**Hand-over: foam cutting arm, after Tuesday's visit**

The customer carves packing inserts and display shapes from polystyrene blocks. Operators now guide the blocks by hand past a hot wire, and the curves vary. They want a small six-axis robot arm carrying a hot-wire bow, delivered on one plate that also carries their work positioner. They and two sister plants would take most of a run of 1,000 a year.

What they need:

- Payload 3 kg at the tool face, its centre up to 50 mm in front. Later they'll fit grippers, so the face must be ISO 9409-1-31.5-4-M5.
- Reach 677 mm from the turning axis to the wrist centre.
- The base turns at least 150° each way, and half a turn takes no more than 1.2 s.
- Returns to a point within 0.1 mm.
- The bow takes foam 140 mm wide and 85 mm deep.
- The arm alone weighs 30 kg, for lifting by two people.
- The plate covers no more than 300 x 850 mm. Bench holes for M10, from the turning axis: four at 95 mm to each side, 45 mm in front and behind; two at 105 mm to each side, 495 mm in front. The positioner takes four M10, 105 mm to each side, 400 and 590 mm in front.
- Our existing controller: 200 V, 650 W of motors.
- One 4 mm air line and ten signal wires to the upper arm. Loose foam snags on everything, so no cables outside. Only the hot wire's lead may hang from the cell's ceiling.
- With power off the arm stays put, and each axis can be released singly to free someone.
- A failed base, shoulder or elbow motor is changed while that joint's gearing stays bolted in place.

Indoor use, two shifts, foam beads and fumes.

Cost aim: $700 an arm for everything we make ourselves, bought items aside. We are machine builders. Tooling must pay back within two years, and our fitters have no bench for aligning joints.

# The design

**Where the reach comes from**

The whole arm hangs on one number, the torque at the shoulder. I put the shoulder 150 mm in front of the turning axis and 300 mm up. The lower arm is 260 mm, then there is a 60 mm step and 260 mm of forearm. Stretched out, that is 150 + 260 + √(60² + 260²) = 677 mm.

With my mass estimates (lower arm 4.7 kg, elbow 5.3, forearm 3.1, wrist 1.7) and the 3 kg load 50 mm in front of the tool face, the shoulder holds 9.81 x (4.7 x 0.13 + 5.3 x 0.26 + 3.1 x 0.39 + 1.7 x 0.527 + 3 x 0.657) = 60 N m. A size 25 strain wave unit at 160:1 is good for 67 N m continuously and 176 at peak. Putting the shoulder right over the turning axis would be simpler, but each link then grows by 75 mm. The same sum gives 75 N m, which is too much for that unit.

The elbow needs about 20 N m and has 28 (size 20, 120:1, 100 W). The bend needs 3 x 9.81 x 0.13 plus the wrist's own weight, about 4.2 N m, and has 7.7. With the wrist bent square, the roll sees the same 4.2 N m and has 8.9. All six axes get strain wave units with crossed roller outputs, because 0.1 mm leaves no room for backlash. Two motors of 200 W, one of 100 and three of 50 make exactly 650 W. At full speed no motor passes 5,000 rpm.

**Turning the base, and stopping it**

The swivel motor could stand in the base, but 115 mm of motor and 46 mm of gear unit don't fit in a drum 118 mm high. So it stands upright in the turret and the gear's output is screwed to a pedestal in the base. The motor then comes out through the lid.

Stretched out and loaded, the arm has about 5.5 kg m² about this axis. The peak of 167 N m brings it to 210°/s in 0.12 s, so half a turn takes about 1 s. When swivel and shoulder stop together, I estimate 335 N m of tilt on the swivel's bearing. I therefore take the size 25 gear in a size 40 bearing, which allows 450. It weighs 3.9 kg against 1.5 for the plain unit.

The range is 170° each way. At 171.3° a lug under the turret meets a buffered 12 mm pin. An overrun carries ½ x 5.5 x 3.67² = 37 J. The pin is soft C45, meant to bend and not snap: 37 J bend it about 8 mm at 5 kN. The rotor and a motor that still drives add to that, so the bend has to be worked out with them and tried on a pin before release. It is drawn out by its own thread through a plugged hole.

**Lines inside, without hollow gears everywhere**

Cables have to cross the shoulder and elbow unseen. Hollow gear units would do it, but each motor would then stand beside its joint with a belt and an extra shaft. I split the lower arm instead. A ribbed drive arm, 30 mm thick, takes the torque on one side. A flat cable arm on the other side rides on two 6810 bearings round hollow trunnions. Power (9 mm), signals (8 mm) and air (4 mm) pass through acetal liners of 39 mm bore and run up under a cover. This costs a second casting, but the shoulder and elbow motors stay in line with their gears and draw out backward once cable arm and trunnion are off.

In the base the lines lie in a rolling loop round the gear unit. At the roll axis the motor does stand aside, on a 20:32 belt, because four leads go through the hollow shaft. They run in a ground sleeve that turns with the forearm, so they never touch the fast shaft. Every joint has a connector near it, so a trunk is replaced by itself. Each brake has its own pair of cores, so a cabinet with six brake outputs can release one axis at a time.

**The wrist**

Two belts and a bevel pair would keep the last motor out of the wrist, but bring backlash and a mesh to set. I put the 50 W twist motor inside the wrist body. Its 0.55 kg costs 0.55 x 9.81 x 0.527 = 2.8 N m at the shoulder. The bend motor lies across the forearm, 126 mm behind its axis, with one belt of 312 mm. The price is two leads that must follow 135° of bend each way. They are set into flat coils on an acetal tray, and they are this axis's wearing part.

**What 1,000 a year and $700 allow**

The turret fits a block of 244 x 335 x 241 mm, which is 53 kg of aluminium. Milling it from solid is out at this cost aim. Die casting is out too: the hollows are wider than their mouths, and I don't expect the tools to pay back in 2,000 arms. Base, turret, both arms, elbow housing, forearm and wrist are sand castings in A356-T6, with 1.5° of draft, and are machined at joints, covers and threads. Most round pieces are turned from bar, and sheet and plate pieces are laser cut. The five covers are moulded ABS, 2 to 2.5 mm thick; their screws bear on brass limiters.

Nothing is aligned at assembly. The trunnions sit in bores machined in line with those of their gear units, and the cable arm gets both its bearing seats in one set-up. The two arms may still differ by 0.1 mm in length, which they take up by springing, with some 70 N on a bearing that bears 6,100. The M8, M6 and M4 output screws of the first four axes press on steel rings, since their heads would crush the aluminium.

The plate is 12 mm steel, 262 x 750 mm, tapped for the arm, the positioner and the bench. Two dowels place the base, one in a round hole and one in a slot that points at it, so any base fits any plate.

**The bow**

Two 4 mm prongs of stainless spring wire stand 168 mm apart in an aluminium bar, insulated by phenolic bushes. They turn like tuning pegs and wind the wire to about 20 N. They are also its spring, so it should keep some 17 N when hot. It takes 2.2 A at 3.2 V, or 7 W.

**Building and servicing it**

Motors of the first three axes are built up with their wave generators as cartridges. Turret, elbow with forearm, and wrist are built aside. The drive arm joins turret and elbow, the cable arm follows, then the harness, the covers and the bow. Two eyebolts on the elbow help with lifting. Keys and pins through notches and holes set the axes to zero.

**Check against the brief**

- Payload 3 kg: met for holding, closest at the shoulder with 60 of 67 N m. Two shifts in motion: the mean torque over a work cycle has to be worked out, and the arm is to be tested.
- Reach 677 mm: met.
- Base 150° each way: met with 170°. Half a turn in 1.2 s: met by calculation, 1 s.
- Within 0.1 mm: to be tested.
- Foam 140 x 85 mm: met. About 155 mm is clear between the sleeved prongs with the wire taut, and 97 mm from the wire to the bar's screw heads.
- Arm 30 kg: missed. The links add up to 5.8 + 12.7 + 4.7 + 5.3 + 3.1 + 1.7 = 33 kg. The larger swivel bearing is most of the excess, and I keep it. Taking 3.3 kg out of the castings would need magnesium or thinner walls, at the expense of cost or stiffness: may two people lift 33 kg instead?
- Plate 300 x 850 mm, with bench and positioner holes: met, 262 x 750 mm. The base's connector box and sockets overhang its rear edge by 85 mm.
- 200 V and 650 W: met. Tool face: met. The standard has an open 5 mm H7 hole there, so the bow's dowel is pressed into its holder and enters the face by 5 mm. Fixed in the face, it would ask for a hole in every gripper.
- Air and ten wires to the elbow, nothing outside but the hot wire's lead: met.
- Single release: each brake has its own cores. Whether the existing controller has six brake outputs that stay live with the drives cut isn't shown, and must be confirmed. A released shoulder or elbow falls, so the arm must be held meanwhile. Holding without power: there is a brake on each axis, its torque is to be tested.
- Motor change on the first three axes: met by the layout. At shoulder and elbow the brake leaves with the motor, so the arm needs a prop first, which isn't in the model yet. The roll motor is slower, since belt, pulley and plate come off first.
- Foam beads and fumes: not shown. A felt ring closes the turret's gap and lip seals the gear units, but the covers have no gaskets: a trial in foam dust must show if they need them. The cell needs fume extraction.
- $700: not costed. Sand castings, turned bar and laser-cut plate serve it. Every made piece has to be priced before release.
- Tooling payback: not costed. Patterns instead of dies serve it, but the five covers' moulds have to be counted too. No alignment by fitters: met.

Weak spots: only the swivel has a hard stop. The controller must keep the other axes in range, the arm off its own plate and the bow off the forearm. If it fails, the arm can crush someone, so shoulder and elbow need hard stops too. This is missed: the model doesn't have them yet. Before release their pins, lugs and buffers have to be worked out from each joint's own overrun, with the weight of the falling arm added. The arm runs only behind a fence whose gate opens the cabinet's stop circuit, which cuts the drives. The dowel slot's flanks are each held within a band of 0.012 mm, which needs its own gauge pins.

design.py (build123d, millimetres) builds the pieces and their assembly, and ends with product, the parts list, where each made piece names the folder of its shop programs. Its other words: bodies: what moves as one, the first standing still; joins: how the copies of a body hold; joints: a tree, each at 0 in the pose drawn; loops: pins that close a linkage; couples: gears, screws, belts and cables; cables: drawn only; order: each copy with the way it comes from, and how far; show: about six seconds of the product at work; stands: false if it is held, hung or bolted down; mounted: what a wall, door or bench holds; yearly: how many are made in a year; spec: the ratings, loads, sizes and flows of such a product; drives: what moves each axis; tools: tool points with their payload; tolerances: datums, sizes and fits that matter, by piece. Part 1 of 4:

FILE: design.py
"""Six-axis arm, 3 kg payload and 677 mm reach, with a hot-wire bow, on its cell plate."""

import math
from functools import cache
from typing import Callable, NamedTuple

from build123d import *


EAST, WEST, REAR, FRONT, UP, DOWN = (1, 0, 0), (-1, 0, 0), (0, 1, 0), (0, -1, 0), (0, 0, 1), (0, 0, -1)
FLIP = Rot(180, 0, 0)


def facing(out, x=0, y=0, z=0):
    """A place whose z points along out. Looking east its x and y are the link's y and z; looking to the front, x and z."""
    across = {EAST: REAR, WEST: REAR, REAR: WEST, FRONT: EAST, UP: EAST, DOWN: EAST}[out]
    return Plane((x, y, z), across, out).location


def up(z):
    return Pos(0, 0, z)


def spots(place, points):
    return [place * Pos(p[0], p[1]) for p in points]


def bolt_circle(place, d, count, start=0):
    return [place * Rot(0, 0, start + 360 * k / count) * Pos(d / 2, 0) for k in range(count)]


def pairs(*points):
    return [(way * u, v) for u, v in points for way in (1, -1)]


class Holes(NamedTuple):
    """Like holes. kind: drill, blind, tap, tap through, ream, seat (flat floor), bore (a fit, with a lead-in) or slot (it runs along x). Each place is a mouth, z out of the metal."""
    kind: str
    d: float
    depth: float
    places: list
    run: float = 0


class Gear(NamedTuple):
    """A strain wave unit with its crossed roller bearing. z = 0 is its mounting face, the output looks along +z."""
    flange: float
    flange_t: float
    body: float
    length: float
    boss: float
    pilot: float
    circle: float
    bolts: int
    bolt: int
    out_circle: float
    out_bolt: int
    cup: float
    cup_depth: float
    bore: float
    o_ring: float
    grams: float


class Motor(NamedTuple):
    """A servo motor with brake, encoder and shaft seal. z = 0 is its flange, the shaft looks along +z, its two flying leads leave outlets on +y.
    ear: the flange's thickness at its four plain holes; 0 on the version whose flange is tapped. lead: the power lead's diameter."""
    watts: int
    square: float
    corners: float
    length: float
    pilot: float
    circle: float
    bolt: int
    shaft: float
    shaft_length: float
    key: float
    end_screw: int
    ear: float
    lead: float
    grams: float


class Cover(NamedTuple):
    """A moulded cover, its rim on z = 0. dome(inset) is its body; each notch (x, y, heading) takes a screw."""
    dome: Callable
    wall: float
    screw: int
    notches: list


# Axes
SHOULDER_FORWARD, SHOULDER_HIGH = 150, 300
LOWER_ARM, ELBOW_OFFSET, FOREARM, WRIST_TO_FLANGE = 260, 60, 260, 80
POSE = {"swivel": 0, "shoulder": 9, "elbow": 7, "roll": 0, "bend": 21, "twist": 0}
RANGE = {"swivel": (-170, 170), "shoulder": (-45, 150), "elbow": (-190, 70), "roll": (-190, 190), "bend": (-135, 135), "twist": (-360, 360)}
RATIO = {"swivel": 120, "shoulder": 160, "elbow": 120, "roll": 50, "bend": 80, "twist": 50}  # of the gear units

# Shop sizes
DRAFT, COVER_DRAFT, PRINT = 1.5, 2.5, 24  # a casting's skin runs on past its open faces by PRINT, as the core's print
FIT, LEAD_IN, GAP = 0.04, 0.5, 1.5  # play of a spigot, chamfer of a bore, room between two links
PILOT_FIT = 0.02  # play of the pilots that centre a motor on its gear unit
PRESS, JOURNAL, SLIDING = 0.012, 0.006, 0.02  # each bearing is tight on one ring, in its seat (N7) or on its journal (k5), and slides on the other (G7, g6)
DOWEL_FIT = 0.02  # a dowel's hole is so much under its size in the piece that keeps it, and over in the other
END_PLAY, PLUG_GRIP = 0.5, 0.5  # beside a floating bearing; by which a rubber plug is larger than its hole
PITCH = {3: 0.5, 4: 0.7, 5: 0.8, 6: 1, 8: 1.25, 10: 1.5, 20: 1.5}
CLEAR = {3: 3.4, 4: 4.5, 5: 5.5, 6: 6.6, 8: 9, 10: 11}
HEAD = {3: (5.5, 2.5), 4: (7, 3), 5: (8.5, 4), 6: (10, 5), 8: (13, 6), 10: (16, 8)}  # ISO 4762: head, key
BUTTON = {3: (5.7, 1.65, 2), 4: (7.6, 2.2, 2.5), 5: (9.5, 2.75, 3)}  # ISO 7380: head, height, key
LIMITERS, LIMITER_FLANGE, KNURL = {3: (4.5, 6), 4: (6, 7.5)}, 0.5, 0.1  # the metal sleeves in the covers' screw holes: hole, flange
SEAL_RISE, SEAL_RAMP = 0.4, 1.1  # the lead-in of 20 degrees over which a lip or an O-ring goes on
ZERO_KEY, ZERO_DEEP = 6, 3  # an axis is at zero when a key of this width enters a notch in each of its links

# Bought drives
# The swivel's size 25 gear stands in a size 40 bearing (rollers on 96 in a ring of 130: 450 N m allowed).
# The arm tilts it with 92 N m at rest, and with 335 when swivel and shoulder stop together from full speed at peak torque
GEAR25W = Gear(130, 38, 110, 46, 92, 84, 120, 12, 5, 42, 8, 62, 28, 20, 90, 3900)
GEAR25 = Gear(107, 10, 86, 46, 67, 67, 96, 8, 5, 42, 8, 62, 28, 20, 82, 1500)
GEAR20 = Gear(93, 10, 72, 38, 56, 56, 82, 6, 5, 32, 6, 51, 24, 14, 64, 980)
GEAR17 = Gear(79, 8, 63, 37, 50, 48, 71, 6, 4, 38, 4, 43, 24, 15, 55, 680)
GEAR14 = Gear(55, 22, 55, 25, 38, 0, 49, 6, 3, 27, 3, 36, 15, 13 + SLIDING, 0, 350)
OUT_BOLTS, OUT_PROUD, GEAR_PILOT, O_RING_CORD, O_RING_GROOVE, GEAR14_SUNK = 8, 3, 3, 1.5, 1.2, 3
MOTOR200 = Motor(200, 60, 80, 115, 50, 70, 5, 14, 30, 5, 5, 7, 6, 1500)
MOTOR100 = Motor(100, 40, 53, 120, 30, 46, 4, 8, 25, 2, 3, 5, 4, 700)
MOTOR50 = Motor(50, 40, 53, 93, 30, 46, 3, 6, 20, 0, 3, 0, 4, 550)  # ordered with a tapped flange, to be screwed from the front
MOTOR_FLANGE, MOTOR_PILOT, BRAKE_LENGTH, ENCODER_LENGTH, ENCODER_LEAD = 8, 2.5, 23, 22, 3
SHAFT_FLAT, KEY_LENGTH, WAVE_FLOOR = 0.5, 16, 3
B6810, B6706, B6804, B6704, B686 = (50, 65, 7), (30, 37, 4), (20, 32, 7), (20, 27, 4), (6, 13, 5)
ROLL_SEAL, SLEEVE_SEAL, BEND_SEAL = (22, 28, 4), (14, 20, 3), (8, 12, 3)  # shaft, seat, width
BELT_PITCH, BELT_WIDE, BELT_BACK, TOOTH_GROOVE = 3, 6, 1.3, 2  # HTD 3M
PULLEY_HUB, PULLEY_RIM, PULLEY_WIDE, SMALL_TEETH, LARGE_TEETH = 5, 1, 7, 20, 32
PRESSURE_RINGS = {GEAR25W: (26, 57, 3), GEAR25: (26, 57, 3), GEAR20: (16, 47, 3), GEAR17: (27, 48, 2)}  # the steel ring under an output's screws: bore, outside, thickness

# Harness
LOWER_LINES, UPPER_LINES = {"power": 11, "signal": 8, "air": 4}, {"power": 9, "signal": 8, "air": 4}  # diameters below and above the turret's connector
LANES = {"power": (1, 6.5), "signal": (-3, 16), "air": (4.5, 16)}  # where each line lies in a saddle: across, high
ROUND_LANES = {"power": (4.3, 0), "signal": (-5.7, 0), "air": (-2, -7.3)}  # and in a band clamp, from its middle
CLAMP_D, CLAMP_WIDE, CLAMP_T, CLAMP_REACH = 22, 12, 0.8, 17.5  # DIN 3016-1; reach: from its screw to its middle
PLUGS = {"Main trunk": (22, 12, 16), "Power trunk": (22, 10, 16), "Signal trunk": (20, 10, 16), "Motor": (12, 7, 10), "Encoder": (9, 6, 10), "User": (13, 5, 10),
         "Slim motor": (7, 5, 8), "Slim encoder": (6, 4, 8)}  # wide, thick, proud
PORT_DEEP, PORT_PLAY = 6, 0.1

# Cell plate and base
PLATE_WIDE, PLATE_FRONT, PLATE_REAR, PLATE_T = 262, -625, 125, 12
FOOT, FOOT_T, ANCHORS, ANCHOR_GRIP = 208, 14, 180, 12
FOOT_DOWEL, FOOT_DOWELS = (6, 30), [(98, 68), (-98, -68)]
DOWEL_SLOT_RUN, DOWEL_SLOT_BAND = 1, 0.012  # the first dowel places the base; the second only clocks it, in a slot that points at the first. Band: of each flank
DRUM_R, DRUM_HIGH = 113, 118
RIM_BORE, RIM_D, RIM_T, RIM_CIRCLE, FELT_BORE, FELT_T = 202, 242, 1.5, 211, 234, 3.5  # a ring on the drum carries the felt that the skirt's lip runs on, squeezed by 1
HATCH = facing(WEST, -DRUM_R) * Rot(0, 0, 180)  # on the drum's far side, over the two clamps of the swivel's loop
HATCH_PAD, HATCH_COVER, HATCH_WAY, HATCH_T, HATCH_SCREWS = 48, (45, 18, 116), (32, 28, 106), 2, pairs((39, 30), (39, 104))  # half width, bottom, top
BOX_WIDE, BOX_HIGH, BOX_REAR = 144, 98, 188
BASE_WALL, PEDESTAL_R, PEDESTAL_HIGH, PEDESTAL_WALL = 8, 52, 64, 12
PANEL = facing(REAR, y=BOX_REAR)
PANEL_WIDE, PANEL_HIGH, PANEL_T, PANEL_SCREWS = 136, 92, 3, pairs((61, 10), (61, 88))
WINDOW, WINDOW_R, WINDOW_DEEP, DRAIN, DRAIN_AT = (58, 13, 85), 8, 15, 5, (0, 150)  # the window is milled 3 clear of all that the panel carries
PANEL_SOCKETS = {"power": (38, 54), "signal": (-12, 54)}
SHELLS = {"power": (30, 33, 90), "signal": (24, 27, 210)}  # bore, screws' square, bearing of the key: neither takes the other's plug
AIR_INLET, EARTH, BATTERY, BOARD = (-14, 78), (10, 78), (8, 27), (-40, 49)  # on the panel
BOARD_WIDE, BOARD_HIGH, BOARD_T, BOARD_HOLES, SPACER = 30, 56, 1.6, pairs((10.5, 23.5), (10.5, -23.5)), 8
# A lug under the skirt meets a buffered pin in the base at 171.3 degrees each way. The pin bears the drive's peak (1.6 kN) unharmed;
# an overrun at full speed, load and reach (37 J) bends it 8 mm at 5 kN, and it is then drawn out by its thread, through the plugged hole in the skirt
STOP_R, STOP_LUG, STOP_PIN, STOP_FREE, STOP_SOCKET, STOP_ROOM, STOP_BUFFER = 106, 16, 12, 24, 27, 20, (16, 9)
STOP_WAY, STOP_WAY_SEAT = 20, 24
SWIVEL_ZERO = Pos(-STOP_R, 0)  # the swivel is at 90 degrees when a stepped gauge goes through the skirt's hole into this one in the drum's rim

# Turret
SKIRT_R, SKIRT_LOW, SKIRT_HIGH = 122, 122, 139
COLUMN_WIDE, COLUMN_FRONT, COLUMN_REAR, COLUMN_LEAN, TURRET_WALL, TURRET_FLOOR = 150, -95, 85, 22, 6, 132  # wall and floor
NECK_WIDE, BARREL_R, RING_R, BARREL_FAR, BARREL_NEAR = 84, 57, 63, -62, 60
DUCT, DUCT_R, DUCT_HIGH = (64, 36), 21, 224
LID_SLOPE, LID_ABOVE, LID_T, LID_FRAME = 26, 54, 3, 14
LID = Pos(0, -SHOULDER_FORWARD, SHOULDER_HIGH) * Rot(-LID_SLOPE, 0, 0) * up(LID_ABOVE)
LID_SCREWS = pairs((30, 68), (66, 125), (65, 220))
MOTOR_PLATE = {GEAR25W: (12, 84, 62), GEAR25: (10, 84, 62), GEAR20: (8, 70, 54)}  # thickness, spigot, and the bore that the wave generator passes
GREASE_CIRCLE, OUTLET_HIGH, OUTLET_RISE = 73, 4, 33  # the swivel plate's two grease ways; the others' outlet in the rim, which looks up to the rear
ADAPTER, ADAPTER_T, ADAPTER_SPIGOT, ADAPTER_CIRCLE, CENTRING_T, CENTRING_O_RING = 69, 5, 6, 62, 6, 59
SPIGOT, CABLE_WAY, CABLE_WAY_AT = 4, 30, (82, 49)  # the way through the floor: radius, bearing
PLATE_SPIGOT, MOTOR_THREAD = {GEAR25W: 6, GEAR25: 6, GEAR20: SPIGOT}, 8.3  # length of a motor plate's spigot; depth of the large motors' threads in it
CABLE_BUSH_FLANGE, LOOP_CORNER = 1.5, 6  # the bush's flange is sunk in the floor and a bracket's foot is rounded, so that both pass the stop's buffer
LOOP_R, LOOP_BRACKET, LOOP_BRACKET_T, LOOP_SCREWS, LOOP_CLAMP = 70, (26, 36, 41), 3, [(21, 12), (21, -12)], 33  # the loop's brackets: foot, width, height
TURRET_BLOCK, TURRET_POSTS, TURRET_POST = (26, 120, 14), [(8, 38.5), (6, -47)], 20

# Lower arm: origin on the shoulder axis, z toward the elbow
ARM_INNER, ARM_OUTER, ARM_OUTPUT, ARM_SEAT, ARM_EDGE, ARM_HALF = -109, -139, -118, -128, 20, 40  # outer side and seats
ARM_HUBS = ((0, 64, GEAR25, BARREL_FAR - GAP), (LOWER_ARM, 57, GEAR20, -73.5))  # height, radius, unit, rim
POCKET_ROWS, POCKET_WIDE, POCKET_DEEP, RIB = ((80, 124), (130, 188)), 29, 19, 6
LINK_INNER, LINK_OUTER, LINK_BEARING, LINK_COVER = 86, 98, 88, 26
LINK_HUBS, LINK_MIDDLE, LINK_SADDLES, LINK_EARTH = (49, 45), -14, (56, 175), (-26, 92)
TRUNNION_FACE, TRUNNION_END, TRUNNION_BORE, TRUNNION_GRIP = 84, 100, 42, 10  # journal and bore
TRUNNION_WALL, LINER_BORE, LINER_FLANGE, LINER_T, LINER_BEAD, LINER_SLIT = 6, 39, 52, 1.5, 0.6, 4
CIRCLIP = (47, 58, 2.15)  # DIN 471, for a shaft of 50: the groove, the clip's outside, the groove's width

# Elbow housing: origin on the elbow axis, the forearm along -y
ELBOW_WIDE, ELBOW_WALL, ELBOW_MOUTH, ELBOW_R, ELBOW_TOP = 120, 5, 54.6, 53, 108  # wall, and half width of the open back
ELBOW_FAR, ELBOW_NEAR, ELBOW_FRONT, ELBOW_REAR, ELBOW_COVER = -72, 66, -54, 68, 38
ELBOW_HOOD = ((58, -12, 102), (55, 13, 99))  # the cover at its rim and its end: half width, bottom, top
ROLL_RING_R, EYEBOLTS, TOP_SEATS = 45, pairs((38, -30)), 105.5
ROLL_PORT = (51, -43.5, 49)  # the roll gear's grease inlet; its outlet lies opposite
ROLL_CENTRES, ROLL_PLATE_T, SLIDE = 32.5, 6, 1  # the roll motor lies level with its shaft, 5 above the bore that the elbow motor draws out through
ROLL_PLATE_SCREWS, ROLL_DOWEL, ROLL_DOWELS = [(u, v) for v in (9, 94) for u in (-30, 10)], (4, 12), [(-10, 9), (-10, 94)]
BRIDGE_T, BRIDGE_POST, BRIDGE_POSTS, BLOCK_SCREWS, BRIDGE_CLIP = 2, 16, [(14, 44), (12, 82)], [(15.5, 55), (15.5, 72)], (-8, 41)
ELBOW_BLOCK, ELBOW_BLOCK_AT = (26, 64, 14), (33, 54, 21)
ROLL_SHAFT, ROLL_BORE, SLEEVE, SLEEVE_WALL, SLEEVE_END, SLEEVE_BUSH = 21, 15, 14, 1, 91.5, 18

# Forearm: origin on the roll axis above the elbow
FORK_WIDE, FORK_HIGH, FORK_NOSE, FORK_R, FORK_ROOT, FORK_GAP = 100, 80, -265, 42, -174, 3
BAY_REAR, BAY_FRONT, BAY_HIGH, BAY_DOOR = -99, -168, 66, 48
BEND_CENTRES, BEND_PLATE, BEND_CIRCLE, BEND_FLOOR, BEND_PORTS = 126, 68, 61, 6, 28
BRACKET, BRACKET_SCREWS = (94, 44, 3), pairs((41, 15), (41, -15))
TAB_AT, TAB_WIDE, TAB_HIGH, JACK_HIGH, JACK_LONG = -80, 12, 15, 8.5, 20  # the bracket's tab and the screw in it that tightens the belt
FOREARM_BLOCK, FOREARM_BLOCK_AT, FOREARM_BLOCK_SCREWS = (18, 54, 10), -195, [(-4, -18), (4, 21)]
TAIL_CLIP, TAIL_LOOP, TWIN_CLIP, TWIN_SPAN, CLIP_HIGH = (-175, 16), -10, (-217, 12.5), 13, 5
PIVOT_SPIGOT, PIVOT_FLANGE, PIVOT_CIRCLE, PIVOT_T, PIVOT_BORE, PIVOT_SUNK = 40, 54, 47, 3, 24, 6.5
TRAY_D, TRAY_T, TRAY_BORE, TRAY_BELL, TRAY_GRIP = 68, 1.5, 22, 12, 0.1
BELT_COVER, CHEEK_COVER, COVER_FLOOR = 26, 15, 2.5

# Wrist and bow: origin at the wrist centre, the tool along -y
WRIST_WIDE, WRIST_R, WRIST_REAR, WRIST_COVER, NOSE_R, NOSE = 64, 42, 44, 34, 31, 55
WRIST_HOOD = ((31.5, -31.5, 32), (29.5, -26, 26))
TWIST_SEAT, TWIST_WALL, WRIST_OUTPUT, WRIST_BOSS = 40, 9, 30.5, 23.5
WRIST_SEAT, WRIST_SHOULDER, WRIST_PAD = B6706[2] + END_PLAY, 35, 26  # the far bearing's seat: its depth, the bore of its shoulder, and the inner face of the pad behind it
BEND_ZERO, ZERO_PIN = (-35, 12), 4  # the bend is at zero when a pin goes through the far cheek into the wrist
LEAD_SLOT, WRIST_GRIP, WRIST_LANE, WRIST_BLOCK = 7, (8, 16, 10), 4, (13, 24, 10)  # the slot beside the twist motor, the rubber that grips its leads there, and its connector
FLANGE_D = 48
TOOL_PILOT, TOOL_RECESS, TOOL_CIRCLE, TOOL_DOWEL = 40, 20, 31.5, (5, 10)  # ISO 9409-1-31.5-4-M5; the dowel is the tool's
HOLDER_LONG, HOLDER_WIDE, HOLDER_HUB, HOLDER_T, HOLDER_FLOOR = 92, 18, 44, 12, 6
BAR, BAR_LONG, BAR_SCREWS, BOW_SPAN = 10, 182, 70, 168
PRONG, PRONG_TAIL, PRONG_LONG, PRONG_SLEEVE, BUSH, BUSH_COLLAR = 4, 16, 130, 8, 6, 1.5

# The links as they stand
BASE_AT = up(PLATE_T)
TURRET_AT = BASE_AT * Rot(0, 0, POSE["swivel"])
ARM_AT = TURRET_AT * Pos(0, -SHOULDER_FORWARD, SHOULDER_HIGH) * Rot(POSE["shoulder"], 0, 0)
ELBOW_AT = ARM_AT * up(LOWER_ARM) * Rot(POSE["elbow"], 0, 0)
FOREARM_AT = ELBOW_AT * up(ELBOW_OFFSET) * Rot(0, -POSE["roll"], 0)
WRIST_AT = FOREARM_AT * Pos(0, -FOREARM, 0) * Rot(POSE["bend"], 0, 0)
TOOL_AT = WRIST_AT * facing(FRONT, y=-WRIST_TO_FLANGE) * Rot(0, 0, POSE["twist"])

# Machined faces, each in its link's frame
SWIVEL_FACE = facing(DOWN, z=SKIRT_LOW) * Rot(0, 0, 90)
SHOULDER_FACE = facing(WEST, BARREL_FAR, -SHOULDER_FORWARD, SHOULDER_HIGH)
SHOULDER_CAP = facing(EAST, BARREL_NEAR, -SHOULDER_FORWARD, SHOULDER_HIGH)
ELBOW_FACE = facing(WEST, ELBOW_FAR)
ELBOW_CAP = facing(EAST, ELBOW_NEAR)
ROLL_FACE = facing(FRONT, 0, ELBOW_FRONT, ELBOW_OFFSET)
ELBOW_BACK = facing(REAR, y=ELBOW_REAR)
ROLL_MOTOR = Pos(-ROLL_CENTRES, ELBOW_OFFSET)
NEAR_CHEEK, FAR_CHEEK = facing(EAST, FORK_WIDE / 2), facing(WEST, -FORK_WIDE / 2)
BEND_FACE = facing(WEST, WRIST_OUTPUT + GEAR14.length, -FOREARM)
BEND_MOTOR = NEAR_CHEEK * Pos(BEND_CENTRES - FOREARM, 0)
TWIST_FACE = facing(FRONT, y=-TWIST_SEAT)
WRIST_BACK = facing(REAR, y=WRIST_REAR)
BASE_BRACKET = facing(UP, -LOOP_R, 0, BASE_WALL) * Rot(0, 0, 180)
TURRET_BRACKET = facing(DOWN, -LOOP_R, 0, TURRET_FLOOR) * Rot(0, 0, 180)
TURRET_JUNCTION = facing(UP, -51, 6, SKIRT_HIGH)
SADDLE_SPAN, SADDLE_HIGH, SADDLE_LONG, SADDLE_WIDE, SADDLE_T, SADDLE_HOLES = 16, 21, 38, 12, 1, pairs((15, 0))


# Sketches and features that many pieces share

def rounded(*corners):
    """A polygon. A third number rounds that corner, or chamfers it if negative."""
    with BuildSketch() as sketch:
        Polygon(*[corner[:2] for corner in corners], align=None)
        for u, v, *size in corners:
            if size:
                (fillet if size[0] > 0 else chamfer)(sketch.vertices().sort_by_distance((u, v, 0))[0], abs(size[0]))
    return sketch.sketch


def wrapped(*circles, inset=0):
    """The outline that a band takes counter-clockwise round circles (x, y, r); a negative radius is a hollow."""
    circles, tangents = [(u, v, r - inset) for u, v, r in circles], []
    for (u, v, r), (p, q, s) in zip(circles, circles[1:] + circles[:1]):
        way = math.atan2(q - v, p - u) - math.acos((r - s) / math.hypot(p - u, q - v))
        tangents.append(((u + r * math.cos(way), v + r * math.sin(way)), (p + s * math.cos(way), q + s * math.sin(way))))
    with BuildSketch() as sketch:
        with BuildLine():
            for (start, end), (after, _) in zip(tangents, tangents[1:] + tangents[:1]):
                TangentArc(end, after, tangent=Line(start, end) % 1)
        make_face()
    return sketch.sketch


def oblong(x0, y0, x1, y1, r):
    return rounded((x0, y0, r), (x1, y0, r), (x1, y1, r), (x0, y1, r))


def upright(size, r, inset=0):
    """An oblong from its half width, bottom and top."""
    half, bottom, top = size
    return oblong(inset - half, bottom + inset, half - inset, top - inset, r - inset)


def slab(outline, place, *reaches, edge=0, draft=DRAFT):
    """An outline drawn out from its place with draft, to one side or both, its far edges rounded."""
    with BuildPart() as body:
        for reach in reaches:
            way, face = Plane(place).z_dir * math.copysign(1, reach), (place * outline).face()
            extrude(face if face.normal_at().dot(way) > 0 else -face, abs(reach), dir=way, taper=draft)
            if edge:
                fillet(body.faces().sort_by(Axis((0, 0, 0), way))[-1].edges(), edge)
    return body.part


def turned(place, *corners):
    """A section (r, z) turned about the z of its place."""
    with BuildPart() as body:
        revolve(place * (Plane.XZ * rounded(*corners)), Axis(place))
    return body.part


def ring(bore, outside, thick, z=0):
    return turned(Location(), (bore / 2, z), (outside / 2, z), (outside / 2, z + thick), (bore / 2, z + thick))


def blended(first, *others):
    """Bodies joined one after another, each (body, radius) with a fillet along its seam."""
    with BuildPart() as whole:
        add(first)
        for body, radius in others:
            before = whole.part
            add(body)
            fillet(new_edges(before, body, combined=whole.part), radius)
    return whole.part


def beyond(place, d, stock=0, reach=2 * PRINT):
    """What is cut off above a round face."""
    return turned(place, (0, stock), (d / 2, stock), (d / 2, reach), (0, reach))


def tap_drill(d):
    return round(d - PITCH[d], 1)


def hole_section(kind, d, depth):
    r = d / 2
    if kind == "tap":
        core, drilled = tap_drill(d) / 2, depth + 3 * PITCH[d]
        return [(0, 0), (r, 0), (r, -depth), (core, -depth), (core, -drilled), (0, -drilled - core * math.tan(math.radians(31)))]
    if kind == "blind":
        return [(0, 0), (r, 0), (r, -depth), (0, -depth - r * math.tan(math.radians(31)))]
    if kind == "bore":
        return [(0, 0), (r + LEAD_IN, 0), (r, -LEAD_IN), (r, -depth), (0, -depth)]
    over = 4 if kind == "seat" else 0
    return [(0, over), (r, over), (r, -depth), (0, -depth)]


def sink(holes):
    """Cuts a table of holes into the part that is being built."""
    cutters = []
    for kind, d, depth, places, run in holes.values():
        cutter = slab(wrapped((0, 0, d / 2), (run, 0, d / 2)), Location(), -depth, draft=0) if run else turned(Location(), *hole_section(kind, d, depth))
        cutters += [place * cutter for place in places]
    add(cutters, mode=Mode.SUBTRACT)


def zero_notch(place, r, deep=ZERO_DEEP):
    """A notch in a joint's face, outward along x from the radius r."""
    return Holes("slot", ZERO_KEY, deep, [place * Pos(r, 0)], 2 * ZERO_KEY)


def flange_bolts(place, gear):
    return bolt_circle(place, gear.circle, gear.bolts, 22.5 if gear.bolts == 8 else 0)


def output_bolts(place, gear):
    return bolt_circle(place, gear.out_circle, OUT_BOLTS, 22.5)


def motor_bolts(place, motor):
    return bolt_circle(place, motor.circle, 4, 45)


# Moulded covers

def link_outline(inset=0):
    return wrapped((0, 0, LINK_HUBS[0]), (48, 75, -30), (57, 190, -40), (0, LOWER_ARM, LINK_HUBS[1]), inset=inset)


def cheek_outline(inset=0):
    return wrapped((FORK_NOSE, 0, FORK_R - 1), (-86, -27, 12), (-86, 27, 12), inset=inset)


def hood(low, high, height, radius, edge, inset):
    """A body that tapers from one oblong (half width, bottom, top) to another."""
    with BuildPart() as body:
        sections = []
        for share in (0, 1 - inset / height):
            sections.append(up(height * share) * upright([a + (b - a) * share for a, b in zip(low, high)], radius, inset))
        loft(sections, ruled=True)
        fillet(body.faces().sort_by(Axis.Z)[-1].edges(), edge - inset)
    return body.part


COVERS = {
    "arm": Cover(lambda inset: slab(link_outline(inset), Location(), LINK_COVER - inset, edge=12 - inset, draft=COVER_DRAFT), 2.5, 4,
                 [(-39, LOWER_ARM + 4, 175), (39, LOWER_ARM + 4, 5), (-41, 125, 180), (11.5, 125, 0), (-32, -29, 222), (32, -29, -42)]),
    "elbow": Cover(lambda inset: hood(*ELBOW_HOOD, ELBOW_COVER, 14, 9, inset), 2.5, 4,
                   [(49, 93, 45), (-49, 93, 135), (49, -2, -45), (-49, -2, 225)]),
    "belt": Cover(lambda inset: slab(cheek_outline(inset), Location(), BELT_COVER - inset, edge=9 - inset, draft=COVER_DRAFT), 2, 3,
                  [(-300.5, 0, 180), (-188, 34, 90), (-188, -34, -90), (-79, 0, 0)]),
    "cheek": Cover(lambda inset: slab(cheek_outline(inset), Location(), CHEEK_COVER - inset, edge=7 - inset, draft=COVER_DRAFT), 2, 3,
                   [(-300.5, 0, 180), (-188, 34, 90), (-188, -34, -90), (-79, 0, 0)]),
    "wrist": Cover(lambda inset: hood(*WRIST_HOOD, WRIST_COVER, 6, 5, inset), 2, 3,
                   [(20, -26.5, -90), (-20, -26.5, -90), (26.5, 23, 0), (-26.5, 23, 180)]),
}


def notch(cover, x, y, heading, inset):
    """The slot that a screw's head lies in, open to the cover's side; with inset, the wall round it as well."""
    r, low, high = HEAD[cover.screw][0] / 2 + 0.5 + inset, COVER_FLOOR - 2 * inset, 50
    with BuildPart() as slot:
        wide = r + (high - COVER_FLOOR) * math.tan(math.radians(DRAFT))
        add(slab(wrapped((0, 0, wide), (20, 0, wide + 2)), Pos(x, y, high) * Rot(0, 0, heading), low - high))
    return slot.part


def cover_body(cover, inset=0):
    with BuildPart() as body:
        add(cover.dome(inset))
        add([notch(cover, *place, inset) for place in cover.notches], mode=Mode.SUBTRACT)
    return body.part


def cover_shell(cover):
    with BuildPart() as shell:
        add(cover_body(cover))
        add(cover_body(cover, cover.wall), mode=Mode.SUBTRACT)
        sink({"screw holes": Holes("drill", LIMITERS[cover.screw][0], COVER_FLOOR, spots(up(COVER_FLOOR), cover.notches))})
    return shell.part


def make_arm_cover():
    return cover_shell(COVERS["arm"])


def make_elbow_cover():
    return cover_shell(COVERS["elbow"])


def make_belt_cover():
    return cover_shell(COVERS["belt"])


def make_cheek_cover():
    return cover_shell(COVERS["cheek"])


def make_wrist_cover():
    return cover_shell(COVERS["wrist"])


# Base

ANCHOR_SEATS = spots(up(ANCHOR_GRIP), pairs((ANCHORS / 2, ANCHORS / 2), (ANCHORS / 2, -ANCHORS / 2)))
PEDESTAL_SEAT = facing(DOWN, z=PEDESTAL_HIGH - PEDESTAL_WALL)
STOP_SEAT = Pos(0, STOP_R, SKIRT_LOW - 1 - STOP_FREE)
RIM_SCREWS = bolt_circle(Location(), RIM_CIRCLE, 8, 22.5)
BASE_HOLES = {
    "anchor seats": Holes("seat", 21, FOOT_T - ANCHOR_GRIP, [place * up(FOOT_T - ANCHOR_GRIP) for place in ANCHOR_SEATS]),
    "anchor holes": Holes("drill", CLEAR[10], FOOT_T, [place * up(-ANCHOR_GRIP) * FLIP for place in ANCHOR_SEATS]),
    "output recess": Holes("bore", GEAR25W.boss, 2, [up(PEDESTAL_HIGH + 2)]),
    "output seat": Holes("seat", 58, 2, [PEDESTAL_SEAT * up(2)]),
    "output holes": Holes("drill", CLEAR[8], PEDESTAL_WALL, output_bolts(PEDESTAL_SEAT, GEAR25W)),
    "bracket threads": Holes("tap through", 4, BASE_WALL, spots(BASE_BRACKET * up(-BASE_WALL) * FLIP, LOOP_SCREWS)),
    "drain": Holes("drill", DRAIN, BASE_WALL, [Pos(*DRAIN_AT) * FLIP]),
    "dowel hole": Holes("ream", FOOT_DOWEL[0] + DOWEL_FIT, FOOT_T, [Pos(*FOOT_DOWELS[0]) * FLIP]),
    "stop room": Holes("slot", STOP_PIN + 2, STOP_FREE, [STOP_SEAT * Pos(-STOP_ROOM / 2, 0, STOP_FREE)], STOP_ROOM),
    "stop socket": Holes("ream", STOP_PIN - DOWEL_FIT, STOP_SOCKET, [STOP_SEAT]),
    "zero hole": Holes("blind", ZERO_PIN, 6, [SWIVEL_ZERO * up(DRUM_HIGH)]),
    "rim threads": Holes("tap", 3, 7.5, [up(DRUM_HIGH) * place for place in RIM_SCREWS]),
    "hatch threads": Holes("tap", 4, 7.5, spots(HATCH, HATCH_SCREWS)),
    "panel threads": Holes("tap", 4, 8.5, spots(PANEL, PANEL_SCREWS)),
}


@cache
def base_skin():
    lean = math.tan(math.radians(DRAFT))
    top = DRUM_HIGH + PRINT
    with BuildPart() as skin:
        add(blended(slab(oblong(-FOOT / 2, -FOOT / 2, FOOT / 2, FOOT / 2, 8), Location(), FOOT_T, edge=2),
                    (turned(Location(), (0, 0), (DRUM_R, 0), (DRUM_R - lean * top, top), (0, top)), 3),
                    (slab(oblong(-BOX_WIDE / 2, 0, BOX_WIDE / 2, BOX_REAR + PRINT, 8), Location(), BOX_HIGH, edge=5), 4),
                    (slab(oblong(-DRUM_R - PRINT, -HATCH_PAD, -PEDESTAL_R, HATCH_PAD, 8), Location(), top - 6), 2.5)))
        add(slab(wrapped((12, STOP_R, 12), (-12, STOP_R, 12), (-36, STOP_R - 12, 4), (36, STOP_R - 12, 4)), up(BOX_HIGH - 2), top + 2 - BOX_HIGH))
    return skin.part


def base_pocket():
    """The hollow under the pedestal, where the swivel's output screws go in."""
    high = PEDESTAL_HIGH - PEDESTAL_WALL - 2
    return turned(Location(), (0, -PRINT), (PEDESTAL_R - 8, -PRINT), (PEDESTAL_R - 7, -2), (PEDESTAL_R - 9, high, 4), (0, high))


def dowel_slot():
    near, far = (Vector(spot) for spot in FOOT_DOWELS)
    with BuildSketch(Plane(far, near - far, UP)) as slot:
        SlotCenterToCenter(DOWEL_SLOT_RUN, FOOT_DOWEL[0] + FIT)
    return slot.sketch


def base_core(stock=0):
    r, top, half = DRUM_R - BASE_WALL, PEDESTAL_HIGH + 2 + stock, BOX_WIDE / 2 - BASE_WALL
    with BuildPart() as core:
        add(turned(Location(), (0, top), (PEDESTAL_R, top), (PEDESTAL_R + 2, BASE_WALL, 5), (r + 1, BASE_WALL, 4), (r - 1, DRUM_HIGH - 26),
                   (RIM_BORE / 2, DRUM_HIGH - 12), (RIM_BORE / 2, DRUM_HIGH + 5), (0, DRUM_HIGH + 5)))
        add(slab(oblong(-half, BASE_WALL, half, BOX_HIGH - BASE_WALL, 6), facing(REAR, y=60), BOX_REAR - 74, edge=4, draft=0))
        add(slab(upright(WINDOW, WINDOW_R, stock), PANEL, -20, 5, draft=0))
        add(slab(upright(HATCH_WAY, 8), HATCH, -22, 5, draft=0))
        add(turned(STOP_SEAT, (0, -STOP_SOCKET), (STOP_PIN + 1, -STOP_SOCKET, 3), (STOP_PIN + 1, 2, 2), (0, 2)), mode=Mode.SUBTRACT)
    return core.part


def base_trim(stock=0):
    return [beyond(up(DRUM_HIGH), 300, stock), beyond(PANEL, 300, stock), beyond(HATCH, 320, stock)]


def casting(skin, cuts, holes):
    with BuildPart() as piece:
        add(skin)
        for cut in cuts:
            add(cut, mode=Mode.SUBTRACT)
        sink(holes)
    return piece.part


def make_base():
    return casting(base_skin(), [*base_trim(), base_core(), base_pocket(), slab(dowel_slot(), Location(), FOOT_T, draft=0)], BASE_HOLES)


def stop_pin_section():
    r, low, high = STOP_PIN / 2, 1 - STOP_SOCKET, STOP_FREE + STOP_BUFFER[1] + 0.5
    return [(0, low), (r, low, -1), (r, 0), (r + 0.75, 0), (r + 0.75, 1), (r, 2), (r, high, -LEAD_IN), (0, high)]


STOP_PIN_HOLES = {"puller thread": Holes("tap", 6, 10, [up(STOP_FREE + STOP_BUFFER[1] + 0.5)])}


def make_stop_pin():
    return round_piece(stop_pin_section(), STOP_PIN_HOLES)


def make_rim_ring():
    """Closes the gap between drum and skirt. It is cut back round the stop pin and the zero hole."""
    with BuildPart() as rim:
        with BuildSketch():
            Circle(RIM_D / 2)
            Circle(RIM_BORE / 2, mode=Mode.SUBTRACT)
            with Locations((0, RIM_BORE / 2)):
                RectangleRounded(STOP_ROOM + STOP_PIN + 2, 2 * STOP_R + STOP_PIN + 2 - RIM_BORE, STOP_PIN / 2 + 1, mode=Mode.SUBTRACT)
            with Locations((-RIM_BORE / 2, 0)):
                SlotCenterToCenter(2 * STOP_R - RIM_BORE, ZERO_PIN + 2, mode=Mode.SUBTRACT)
            with Locations(*RIM_SCREWS):
                Circle(CLEAR[3] / 2, mode=Mode.SUBTRACT)
        extrude(amount=RIM_T)
    return rim.part


def make_hatch_cover():
    with BuildPart() as cover:
        extrude(upright(HATCH_COVER, 5), HATCH_T)
        sink({"screw holes": Holes("drill", CLEAR[4], HATCH_T, spots(up(HATCH_T), HATCH_SCREWS))})
    return cover.part


LOOP_CLAMP_SEAT = facing(EAST, z=LOOP_CLAMP) * Rot(0, 0, -90)
LOOP_BRACKET_HOLES = {"clamp thread": Holes("tap through", 5, LOOP_BRACKET_T, [LOOP_CLAMP_SEAT])}


def make_loop_bracket():
    """One stands in the base and one hangs under the turret. Each turns the screw of a band clamp toward the hatch."""
    t, (foot, wide, high) = LOOP_BRACKET_T, LOOP_BRACKET
    with BuildPart() as bracket:
        extrude(Plane.XZ * rounded((foot, 0), (foot, t), (0, t, t), (0, high), (-t, high), (-t, 0, 2 * t)), wide / 2, both=True)
        fillet(bracket.edges().filter_by(Axis.Z).group_by(Axis.X)[-1], LOOP_CORNER)
        sink(LOOP_BRACKET_HOLES | {"screw holes": Holes("drill", CLEAR[4], t, spots(up(t), LOOP_SCREWS))})
    return bracket.part


# Turret

PORT_SEATS = [facing(EAST, DUCT[0] + DUCT_R - 1, DUCT[1], 206), facing(EAST, DUCT[0] + DUCT_R + 1, DUCT[1], 180)]
SIDE_PLUG = facing(EAST, COLUMN_WIDE / 2, 27, 239)
TURRET_CLAMP = SIDE_PLUG * up(TURRET_WALL - COLUMN_WIDE) * Rot(0, 0, 180)  # on the far wall; its screw is turned through the side plug's hole
STOP_PLUG = Pos(0, STOP_R, SKIRT_HIGH - 1)
CABLE_BUSH = Rot(0, 0, CABLE_WAY_AT[1]) * facing(DOWN, CABLE_WAY_AT[0], 0, TURRET_FLOOR + CABLE_BUSH_FLANGE)
BUSH_SEAT_DEEP = CABLE_BUSH.position.Z - SKIRT_LOW
POST_THREADS = [place * FLIP for place in spots(TURRET_JUNCTION * up(TURRET_FLOOR - SKIRT_HIGH), TURRET_POSTS)]
SIDE_SCREWS = spots(facing(EAST, COLUMN_WIDE / 2), [(-24, 208), (-35, 191)])
SKIRT_SCREW = facing(FRONT, 0, -SKIRT_R, SKIRT_LOW + 4.5)
SKIRT_HOLES = {"skirt thread": Holes("tap", 5, 7.5, [SKIRT_SCREW])}
TURRET_HOLES = {
    "swivel bore": Holes("bore", MOTOR_PLATE[GEAR25W][1], SKIRT_HIGH - SKIRT_LOW + 1, [SWIVEL_FACE]),
    "swivel threads": Holes("tap", GEAR25W.bolt, 11.5, flange_bolts(SWIVEL_FACE, GEAR25W)),
    "stop way": Holes("drill", STOP_WAY, STOP_PLUG.position.Z - TURRET_FLOOR + 2, [STOP_PLUG]),
    "stop plug's seat": Holes("seat", STOP_WAY_SEAT, 6, [STOP_PLUG * up(6)]),
    "shoulder's zero notch": zero_notch(SHOULDER_FACE * Rot(0, 0, -OUTLET_RISE), RING_R - 6),
    "bush seat": Holes("seat", CABLE_WAY + 5, BUSH_SEAT_DEEP, [CABLE_BUSH * up(BUSH_SEAT_DEEP)]),
    "cable way": Holes("seat", CABLE_WAY, SKIRT_HIGH - CABLE_BUSH.position.Z + 4, [CABLE_BUSH]),
    "bracket threads": Holes("tap", 4, 6.1, spots(TURRET_BRACKET, LOOP_SCREWS)),
    "clamp thread": Holes("tap through", 5, TURRET_WALL, [TURRET_CLAMP * up(-TURRET_WALL) * FLIP]),
    "tap room": Holes("seat", 6, TURRET_FLOOR - SKIRT_LOW, [place * up(TURRET_FLOOR - SKIRT_LOW) for place in POST_THREADS]),
    "connector threads": Holes("tap through", 4, SKIRT_HIGH - TURRET_FLOOR, POST_THREADS),
    "shoulder bore": Holes("bore", MOTOR_PLATE[GEAR25][1], 19, [SHOULDER_FACE]),
    "shoulder threads": Holes("tap", 5, 12, flange_bolts(SHOULDER_FACE, GEAR25)),
    "trunnion bore": Holes("bore", MOTOR_PLATE[GEAR25][1], 16, [SHOULDER_CAP]),
    "trunnion threads": Holes("tap", 4, 7.5, bolt_circle(SHOULDER_CAP, GEAR25.circle, 4, 45)),
    "port seats": Holes("seat", 16, 2, [place * up(2) for place in PORT_SEATS]),
    "port threads": Holes("tap through", 8, 18, PORT_SEATS),
    "plug hole": Holes("drill", 10, TURRET_WALL, [SIDE_PLUG]),
    "side threads": Holes("tap through", 5, TURRET_WALL, SIDE_SCREWS),
    "lid threads": Holes("tap", 4, 8.5, spots(LID, LID_SCREWS)),
}


def column(inset, low, above):
    """The upright body of the turret, up to a height above the lid's face. Its front leans back under the barrel."""
    half, slant = COLUMN_WIDE / 2 - inset, inset / 2
    with BuildPart() as body:
        sections = []
        for z in (low, 380):
            y, rear = COLUMN_FRONT + inset + COLUMN_LEAN * (z - 130) / 230, COLUMN_REAR - inset
            right = [(55 - slant, y + 1.5, 14 - inset), (half, y + 36 - slant, 14 - inset), (half, rear - 2, 16 - inset)]
            sections.append(up(z) * rounded((0, y), *right, (0, rear), *[(-u, v, r) for u, v, r in right[::-1]]))
        loft(sections, ruled=True)
        split(bisect_by=Plane(LID * up(above)), keep=Keep.BOTTOM)
        if inset:
            fillet(body.faces().sort_by(Axis.Z)[0].edges() + body.faces().sort_by(Axis(LID))[-1].edges(), 3)
    return body.part


@cache
def turret_skin():
    axis = facing(EAST, 0, -SHOULDER_FORWARD, SHOULDER_HIGH)
    far, near = BARREL_FAR - 2, BARREL_NEAR + 2
    barrel = turned(axis * Rot(0, 0, 150), (0, far), (RING_R, far), (RING_R, -48, 5), (BARREL_R, -43, 5), (BARREL_R, 0), (BARREL_R - 1.5, near), (0, near))
    neck = slab(rounded((-60, 156, 10), (-176, 243, 12), (-199, 285, 12), (-128, 344, 12), (-60, 311, 10)), facing(EAST, 3), NECK_WIDE / 2 - 3, 3 - NECK_WIDE / 2, edge=7)
    duct = turned(Pos(*DUCT) * Rot(0, 0, 180), (0, 130), (DUCT_R + 14, 130), (DUCT_R + 1.5, 172, 60), (DUCT_R, DUCT_HIGH, 10), (0, DUCT_HIGH))
    skirt = turned(Rot(0, 0, 90), (0, SKIRT_LOW - PRINT), (SKIRT_R, SKIRT_LOW - PRINT), (SKIRT_R, SKIRT_HIGH, 6), (98, 143, 25), (66, 162), (0, 162))
    return blended(column(0, 130, PRINT), (duct, 5), (skirt, 4), (blended(barrel, (neck, 4)), 4))


def turret_core(stock=0):
    axis, bore = facing(EAST, 0, -SHOULDER_FORWARD, SHOULDER_HIGH), MOTOR_PLATE[GEAR25][1] / 2 - 2.5
    far, near, r, seat, lip = BARREL_FAR + 18, BARREL_NEAR - 15, BARREL_R - 7.5, GEAR25W.flange / 2 + 0.5, FELT_BORE / 2
    with BuildPart() as core:
        add(column(TURRET_WALL, SKIRT_HIGH, -LID_FRAME))
        add(slab(rounded((40, 76, 8), (58, 108, 8), (56, 222, 8), (-56, 222, 8), (-58, 108, 8), (-40, 76, 8)), LID, 5, -LID_FRAME - 4, draft=0))
        add(slab(rounded((-55, 160, 6), (-171, 247, 6), (-190, 284, 6), (-129, 335, 6), (-55, 296, 6)), facing(EAST, 3), NECK_WIDE / 2 - 9, 9 - NECK_WIDE / 2, edge=3))
        add(turned(axis, (0, BARREL_FAR - 5), (bore, BARREL_FAR - 5), (bore, far), (r, far, 3), (r, near, 3), (bore, near),
                   (bore, BARREL_NEAR + 2), (bore - 1, BARREL_NEAR + PRINT), (0, BARREL_NEAR + PRINT)))
        add(turned(Location(), (0, SKIRT_LOW - 5), (bore, SKIRT_LOW - 5), (bore, SKIRT_HIGH + 5), (0, SKIRT_HIGH + 5)))
        add(turned(Location(), (seat, SKIRT_LOW - 5), (lip, SKIRT_LOW - 5), (lip, TURRET_FLOOR, 3), (seat, TURRET_FLOOR, 3)))
        add(slab(oblong(-STOP_LUG / 2, -SKIRT_R - 5, STOP_LUG / 2, 7 - STOP_R, 3), up(SKIRT_LOW - 6), 20, draft=0), mode=Mode.SUBTRACT)
    return core.part


def turret_trim(stock=0):
    return [beyond(SWIVEL_FACE, 300, stock), slab(oblong(-100, 41, 100, 290, 10), LID * up(stock), 2 * PRINT, draft=0)]


def make_turret():
    return casting(turret_skin(), [*turret_trim(), beyond(SHOULDER_FACE, 2 * RING_R + 2), beyond(SHOULDER_CAP, 2 * BARREL_R), turret_core()], TURRET_HOLES | SKIRT_HOLES)


def make_turret_lid():
    with BuildPart() as lid:
        extrude(rounded((53, 60, 12), (73, 97, 12), (73, 231, 15), (-73, 231, 15), (-73, 97, 12), (-53, 60, 12)), LID_T)
        sink({"screw holes": Holes("drill", CLEAR[4], LID_T, spots(up(LID_T), LID_SCREWS))})
    return lid.part

# Lower arm

def cup_step(gear):
    """Where a cup of the drive arm narrows, beyond the heads of the unit's screws."""
    return ARM_OUTPUT + gear.length - gear.flange_t - 8


DRIVE_ARM_HOLES = {}
for joint, (high, _, gear, rim) in zip(("shoulder", "elbow"), ARM_HUBS):
    seat, wall = facing(WEST, ARM_SEAT, 0, high), ARM_OUTPUT - ARM_SEAT
    DRIVE_ARM_HOLES |= {
        f"{joint} cup": Holes("seat", gear.flange + 2 * GAP, rim - cup_step(gear), [facing(EAST, rim, 0, high)]),
        f"{joint} floor": Holes("seat", gear.body + 2 * GAP, 2, [facing(EAST, ARM_OUTPUT + 4, 0, high)]),
        f"{joint} zero notch": zero_notch(facing(EAST, rim, 0, high) * Rot(0, 0, OUTLET_RISE), gear.flange / 2, OUTLET_HIGH + GAP),  # at zero it bares the grease outlet
        f"{joint} recess": Holes("bore", gear.boss, 2, [facing(EAST, ARM_OUTPUT + 2, 0, high)]),
        f"{joint} seat": Holes("seat", gear.out_circle + 16, 2, [seat * up(2)]),
        f"{joint} holes": Holes("drill", CLEAR[gear.out_bolt], wall, output_bolts(seat, gear)),
        f"{joint} grease port": Holes("tap through", 6, wall, [seat]),
    }


def drive_arm_outline():
    return wrapped((0, 0, ARM_HUBS[0][1]), (ARM_HALF + 101, 120, -100), (ARM_HALF + 100, 165, -100),
                   (0, LOWER_ARM, ARM_HUBS[1][1]), (-ARM_HALF - 100, 165, -100), (-ARM_HALF - 101, 120, -100))


def drive_arm_skin(stock=0):
    parting = facing(EAST, ARM_INNER)
    with BuildPart() as cups:
        for high, r, gear, rim in ARM_HUBS:
            add(turned(facing(EAST, 0, 0, high), (0, ARM_INNER), (r + 12, ARM_INNER), (r - 1.5, ARM_INNER + 8, 14), (r - 2.5, rim + stock), (0, rim + stock)))
        add(slab(drive_arm_outline(), parting, 60), mode=Mode.INTERSECT)
    with BuildPart() as arm:
        add(slab(drive_arm_outline(), parting, ARM_OUTER - ARM_INNER, edge=ARM_EDGE))
        add(cups.part)
        for high, _, gear, _ in ARM_HUBS:
            well = gear.out_circle / 2 + 12
            add(turned(facing(EAST, 0, 0, high), (0, ARM_SEAT - 2), (well, ARM_SEAT - 2, 3), (well + 2, ARM_OUTER - 1), (0, ARM_OUTER - 1)), mode=Mode.SUBTRACT)
    return arm.part


def drive_arm_cups():
    """The hollows that hide the shoulder's and the elbow's gear unit, as cored: mouth and floor, which run close to the unit, are milled."""
    cups, floor = [], ARM_OUTPUT + 4
    for high, _, gear, rim in ARM_HUBS:
        step, r = cup_step(gear) + 2, gear.flange / 2 - 0.5
        cups.append(turned(facing(EAST, 0, 0, high), (0, floor), (gear.body / 2 + 3, floor, 3), (gear.body / 2 + 4, step, 2), (r, step, 3),
                           (r, rim + 2), (r - 1, rim + PRINT), (0, rim + PRINT)))
    return cups


def drive_arm_pockets():
    return [slab(oblong(y, low, y + POCKET_WIDE, high, 6), facing(EAST, ARM_INNER), -POCKET_DEEP, edge=3, draft=2)
            for low, high in POCKET_ROWS for y in (RIB / 2, -RIB / 2 - POCKET_WIDE)]


GATE_LAND = facing(DOWN, ARM_INNER, 0, 1 - ARM_HUBS[0][1])  # where the runner is milled off


def make_drive_arm():
    return casting(drive_arm_skin(), [*drive_arm_cups(), *drive_arm_pockets(), beyond(GATE_LAND, 120)], DRIVE_ARM_HOLES)


LINK_FACE = facing(EAST, LINK_OUTER)
CABLE_ARM_HOLES = {
    "bearing seats": Holes("bore", B6810[1] - PRESS, LINK_OUTER - LINK_BEARING, spots(LINK_FACE, [(0, 0), (0, LOWER_ARM)])),
    "cover threads": Holes("tap", 4, 7, spots(LINK_FACE, COVERS["arm"].notches)),
    "saddle threads": Holes("tap", 4, 7, [p for z in LINK_SADDLES for p in spots(LINK_FACE * Pos(LINK_MIDDLE, z), SADDLE_HOLES)]),
    "earth thread": Holes("tap", 4, 7, spots(LINK_FACE, [LINK_EARTH])),
}


def cable_arm_casting(stock=0):
    face, thick = LINK_FACE * up(stock), LINK_OUTER - LINK_INNER + stock
    with BuildPart() as arm:
        add(slab(link_outline(), face, -thick, edge=2))
        for z in (0, LOWER_ARM):
            add(turned(facing(EAST, 0, 0, z), (0, LINK_INNER - 1), (30.5, LINK_INNER - 1), (30, LINK_OUTER + 4), (0, LINK_OUTER + 4)), mode=Mode.SUBTRACT)
    return arm.part


def make_cable_arm():
    return casting(cable_arm_casting(), [], CABLE_ARM_HOLES)


class Trunnion(NamedTuple):
    """A barrel's end cap with the hollow journal that carries the cable arm. z = 0 lies on the barrel. end_play: each side of its bearing; slit: the bearing of its liner's, which no line sweeps."""
    gear: Gear
    r: float
    start: float
    end_play: float
    screws: int
    first_screw: float
    slit: float


# Each trunnion is piloted in the bore that is line bored with its gear unit's, and each arm has both its bores from one set-up, so nothing is set at assembly.
# The two arms' lengths then differ by 0.1 at most, which they take up by springing, with some 70 N on a bearing that bears 6100
SHOULDER_TRUNNION = Trunnion(GEAR25, BARREL_R - 1, BARREL_NEAR, 0, 4, 45, 300)
ELBOW_TRUNNION = Trunnion(GEAR20, ELBOW_R - 4, ELBOW_NEAR, END_PLAY, 3, 90, 150)


def trunnion_bolts(place, cap):
    return bolt_circle(place, cap.gear.circle, cap.screws, cap.first_screw)


def trunnion_groove(cap):
    return LINK_BEARING + B6810[2] + cap.end_play - cap.start


def trunnion_section(cap):
    spigot, journal, bore = MOTOR_PLATE[cap.gear][1] / 2, (B6810[0] - SLIDING) / 2, TRUNNION_BORE / 2
    face, shoulder, end = TRUNNION_FACE - cap.start, LINK_BEARING - cap.end_play - cap.start, TRUNNION_END - cap.start
    return [(spigot - 4, -SPIGOT, -1), (spigot - FIT / 2, -SPIGOT, -LEAD_IN), (spigot - FIT / 2, 0), (cap.r, 0, -LEAD_IN), (cap.r, face, 3), (journal + 2, face),
            (journal + 2, shoulder), (journal, shoulder), (journal, end, -LEAD_IN), (bore, end, -0.3), (bore, face - TRUNNION_WALL, -3), (spigot - 4, face - TRUNNION_WALL, 2)]


def trunnion_holes(cap):
    face = TRUNNION_FACE - cap.start
    return {"head seats": Holes("seat", 8, face - TRUNNION_GRIP, trunnion_bolts(up(face), cap)),
            "screw holes": Holes("drill", CLEAR[4], TRUNNION_GRIP, trunnion_bolts(up(TRUNNION_GRIP), cap))}


def trunnion(cap):
    with BuildPart() as piece:
        revolve(Plane.XZ * rounded(*trunnion_section(cap)), Axis.Z)
        add(ring(*CIRCLIP, trunnion_groove(cap)), mode=Mode.SUBTRACT)
        sink(trunnion_holes(cap))
    return piece.part


def make_shoulder_trunnion():
    return trunnion(SHOULDER_TRUNNION)


def make_elbow_trunnion():
    return trunnion(ELBOW_TRUNNION)


LINER_START, LINER_D = TRUNNION_FACE - TRUNNION_WALL, TRUNNION_BORE - 0.1
LINER_LONG = TRUNNION_END - LINER_START
LINER_HOLES = {"slit": Holes("slot", LINER_SLIT, (LINER_FLANGE - LINER_BORE) / 2 + 0.5, [facing(EAST, LINER_FLANGE / 2, 0, -4) * Rot(0, 0, 90)], LINER_LONG + 8)}
LINER_WAIST = (LINER_D, TRUNNION_BORE + 2 * LINER_BEAD, LINER_LONG - 2.2, 2.3)  # floor, outside, length, from the flange


def liner_section():
    bore, bead, end, neck = LINER_BORE / 2, LINER_WAIST[1] / 2, LINER_LONG + 1.6, LINER_WAIST[3]
    return [(bore, -LINER_T, 5.5), (LINER_FLANGE / 2, -LINER_T), (LINER_FLANGE / 2, 0), (bead + neck, 0), (bead, neck), (bead, end - 1.2), (bead - 0.7, end), (bore, end, 1.2)]


def make_trunnion_liner():
    """Pinched shut by hand, it snaps into a trunnion from inside. Its bell mouth and its lip are all that the lines can touch as the joint turns."""
    with BuildPart() as liner:
        revolve(Plane.XZ * rounded(*liner_section()), Axis.Z)
        add(ring(*LINER_WAIST), mode=Mode.SUBTRACT)
        sink(LINER_HOLES)
    return liner.part


# Elbow housing

USER_SOCKET, AIR_OUTLET, TOP_SCREW = Pos(0, -27, TOP_SEATS), Pos(-34, 12, TOP_SEATS - 1), Pos(28, 26, TOP_SEATS - 1)
FLANK_SCREWS = spots(facing(EAST, ELBOW_WIDE / 2), [(54, 66), (54, 52)])
ELBOW_CLAMP, ELBOW_CLAMP_WALL = facing(EAST, -ELBOW_MOUTH, 56, 31) * Rot(0, 0, 180), ELBOW_WIDE / 2 - ELBOW_MOUTH  # on the far wall, with its screw from outside
ELBOW_CLAMP_SCREW, FRONT_PLUG = ELBOW_CLAMP * up(-ELBOW_CLAMP_WALL) * FLIP, facing(FRONT, 43, -51.7, 4)
ROLL_PORTS, ROLL_PORT_END = [facing(side, side[0] * ROLL_PORT[0], *ROLL_PORT[1:]) for side in (EAST, WEST)], 17
ROLL_FLOOR = ROLL_FACE * up(-GEAR_PILOT - 0.5)
ELBOW_HOLES = {
    "elbow bore": Holes("bore", MOTOR_PLATE[GEAR20][1], 21, [ELBOW_FACE]),
    "elbow threads": Holes("tap", 5, 13.5, flange_bolts(ELBOW_FACE, GEAR20)),
    "trunnion bore": Holes("bore", MOTOR_PLATE[GEAR20][1], 15, [ELBOW_CAP]),
    "trunnion threads": Holes("tap", 4, 7.5, trunnion_bolts(ELBOW_CAP, ELBOW_TRUNNION)),
    "flank threads": Holes("tap through", 5, ELBOW_WALL + 1, FLANK_SCREWS),
    "clamp hole": Holes("drill", CLEAR[5], ELBOW_CLAMP_WALL, [ELBOW_CLAMP_SCREW]),
    "plug thread": Holes("tap through", 5, 7, [FRONT_PLUG]),
    "roll recess": Holes("bore", GEAR17.pilot, GEAR_PILOT + 0.5, [ROLL_FACE]),
    "roll bearing seat": Holes("bore", B6804[1] + SLIDING, B6804[2], [ROLL_FLOOR]),
    "roll seal seat": Holes("bore", ROLL_SEAL[1], 7, [ROLL_FLOOR * up(-B6804[2])]),
    "port seats": Holes("seat", 8, ELBOW_WIDE / 2 - ROLL_PORT[0], [port * up(ELBOW_WIDE / 2 - ROLL_PORT[0]) for port in ROLL_PORTS]),
    "port threads": Holes("tap", 6, 7.5, ROLL_PORTS),
    "grease ways": Holes("blind", tap_drill(6), ROLL_PORT[0] - ROLL_PORT_END, ROLL_PORTS),
    "grease mouths": Holes("blind", 3.3, 7, spots(ROLL_FLOOR, pairs((ROLL_PORT_END + 0.5, ROLL_PORT[2] - ELBOW_OFFSET)))),
    "roll's zero notch": zero_notch(ROLL_FACE * Rot(0, 0, 150), ROLL_RING_R - 4),
    "elbow's zero notch": zero_notch(ELBOW_FACE * Rot(0, 0, -OUTLET_RISE), ELBOW_R - 9),
    "dowel holes": Holes("ream", ROLL_DOWEL[0] + DOWEL_FIT, 20, spots(ELBOW_BACK, ROLL_DOWELS)),
    "roll threads": Holes("tap", 4, 9.5, flange_bolts(ROLL_FACE, GEAR17)),
    "back threads": Holes("tap", 4, 9, spots(ELBOW_BACK, ROLL_PLATE_SCREWS + COVERS["elbow"].notches)),
    "eyebolt seats": Holes("seat", 16, 2, spots(up(TOP_SEATS + 2), EYEBOLTS) + [AIR_OUTLET * up(2), TOP_SCREW * up(2)]),
    "socket seat": Holes("seat", 32, 2, [USER_SOCKET * up(2)]),
    "eyebolt threads": Holes("tap through", 6, 14, spots(up(TOP_SEATS), EYEBOLTS)),
    "socket thread": Holes("tap through", 20, 20, [USER_SOCKET]),
    "top threads": Holes("tap through", 5, 12, [AIR_OUTLET, TOP_SCREW]),
}


@cache
def elbow_skin():
    half, end = ELBOW_WIDE / 2, ELBOW_REAR + PRINT
    flank = wrapped((0, -3, ELBOW_R), (end - 8, 18, 16), (end - 8, 87, 16), (-32, ELBOW_TOP - 18, 18))
    barrel = turned(facing(EAST), (0, ELBOW_FAR - 2), (ELBOW_R - 4, ELBOW_FAR - 2), (ELBOW_R - 3.3, -48), (ELBOW_R - 6, -40), (ELBOW_R - 6, 40),
                    (ELBOW_R - 3.5, 48), (ELBOW_R - 4, ELBOW_NEAR + 2), (0, ELBOW_NEAR + 2))
    collar = turned(ROLL_FACE * Rot(0, 0, 90), (0, -24), (ROLL_RING_R, -24), (ROLL_RING_R, PRINT), (0, PRINT))
    return blended(slab(flank, facing(EAST), half, -half, edge=14), (barrel, 3), (collar, 3))


def elbow_core(stock=0):
    wall = ELBOW_FRONT + 16
    half, r, bore, frame = ELBOW_WIDE / 2 - ELBOW_WALL, ELBOW_R - 6, MOTOR_PLATE[GEAR20][1] / 2 - 2.5, ELBOW_REAR - 13
    with BuildPart() as core:
        add(slab(wrapped((0, -3, r), (frame - 12, 10, 12), (frame - 12, 86, 12), (wall + 12, 81, 12), (wall - 6, 30, -6)), facing(EAST), half, -half, edge=9))
        add(slab(upright((ELBOW_MOUTH, 18, 87), 4), ELBOW_BACK, -24, 5, draft=0))
        add(turned(facing(EAST), (0, ELBOW_FAR - PRINT), (bore - 1, ELBOW_FAR - PRINT), (bore, ELBOW_FAR - 2), (bore, ELBOW_NEAR + 2), (bore - 1, ELBOW_NEAR + PRINT), (0, ELBOW_NEAR + PRINT)))
    return core.part


def elbow_trim(stock=0):
    return [beyond(ROLL_FACE, 130, stock), beyond(ELBOW_BACK, 300, stock)]


def make_elbow_housing():
    return casting(elbow_skin(), [*elbow_trim(), beyond(ELBOW_FACE, 120), beyond(ELBOW_CAP, 120), elbow_core()], ELBOW_HOLES)


# Forearm

FOREARM_RIM = facing(REAR, y=ELBOW_FRONT - GAP)
FOREARM_OUTPUT = facing(REAR, y=ELBOW_FRONT - GEAR17.length)
FOREARM_STEP = GEAR17.flange_t + 7 - ELBOW_FRONT
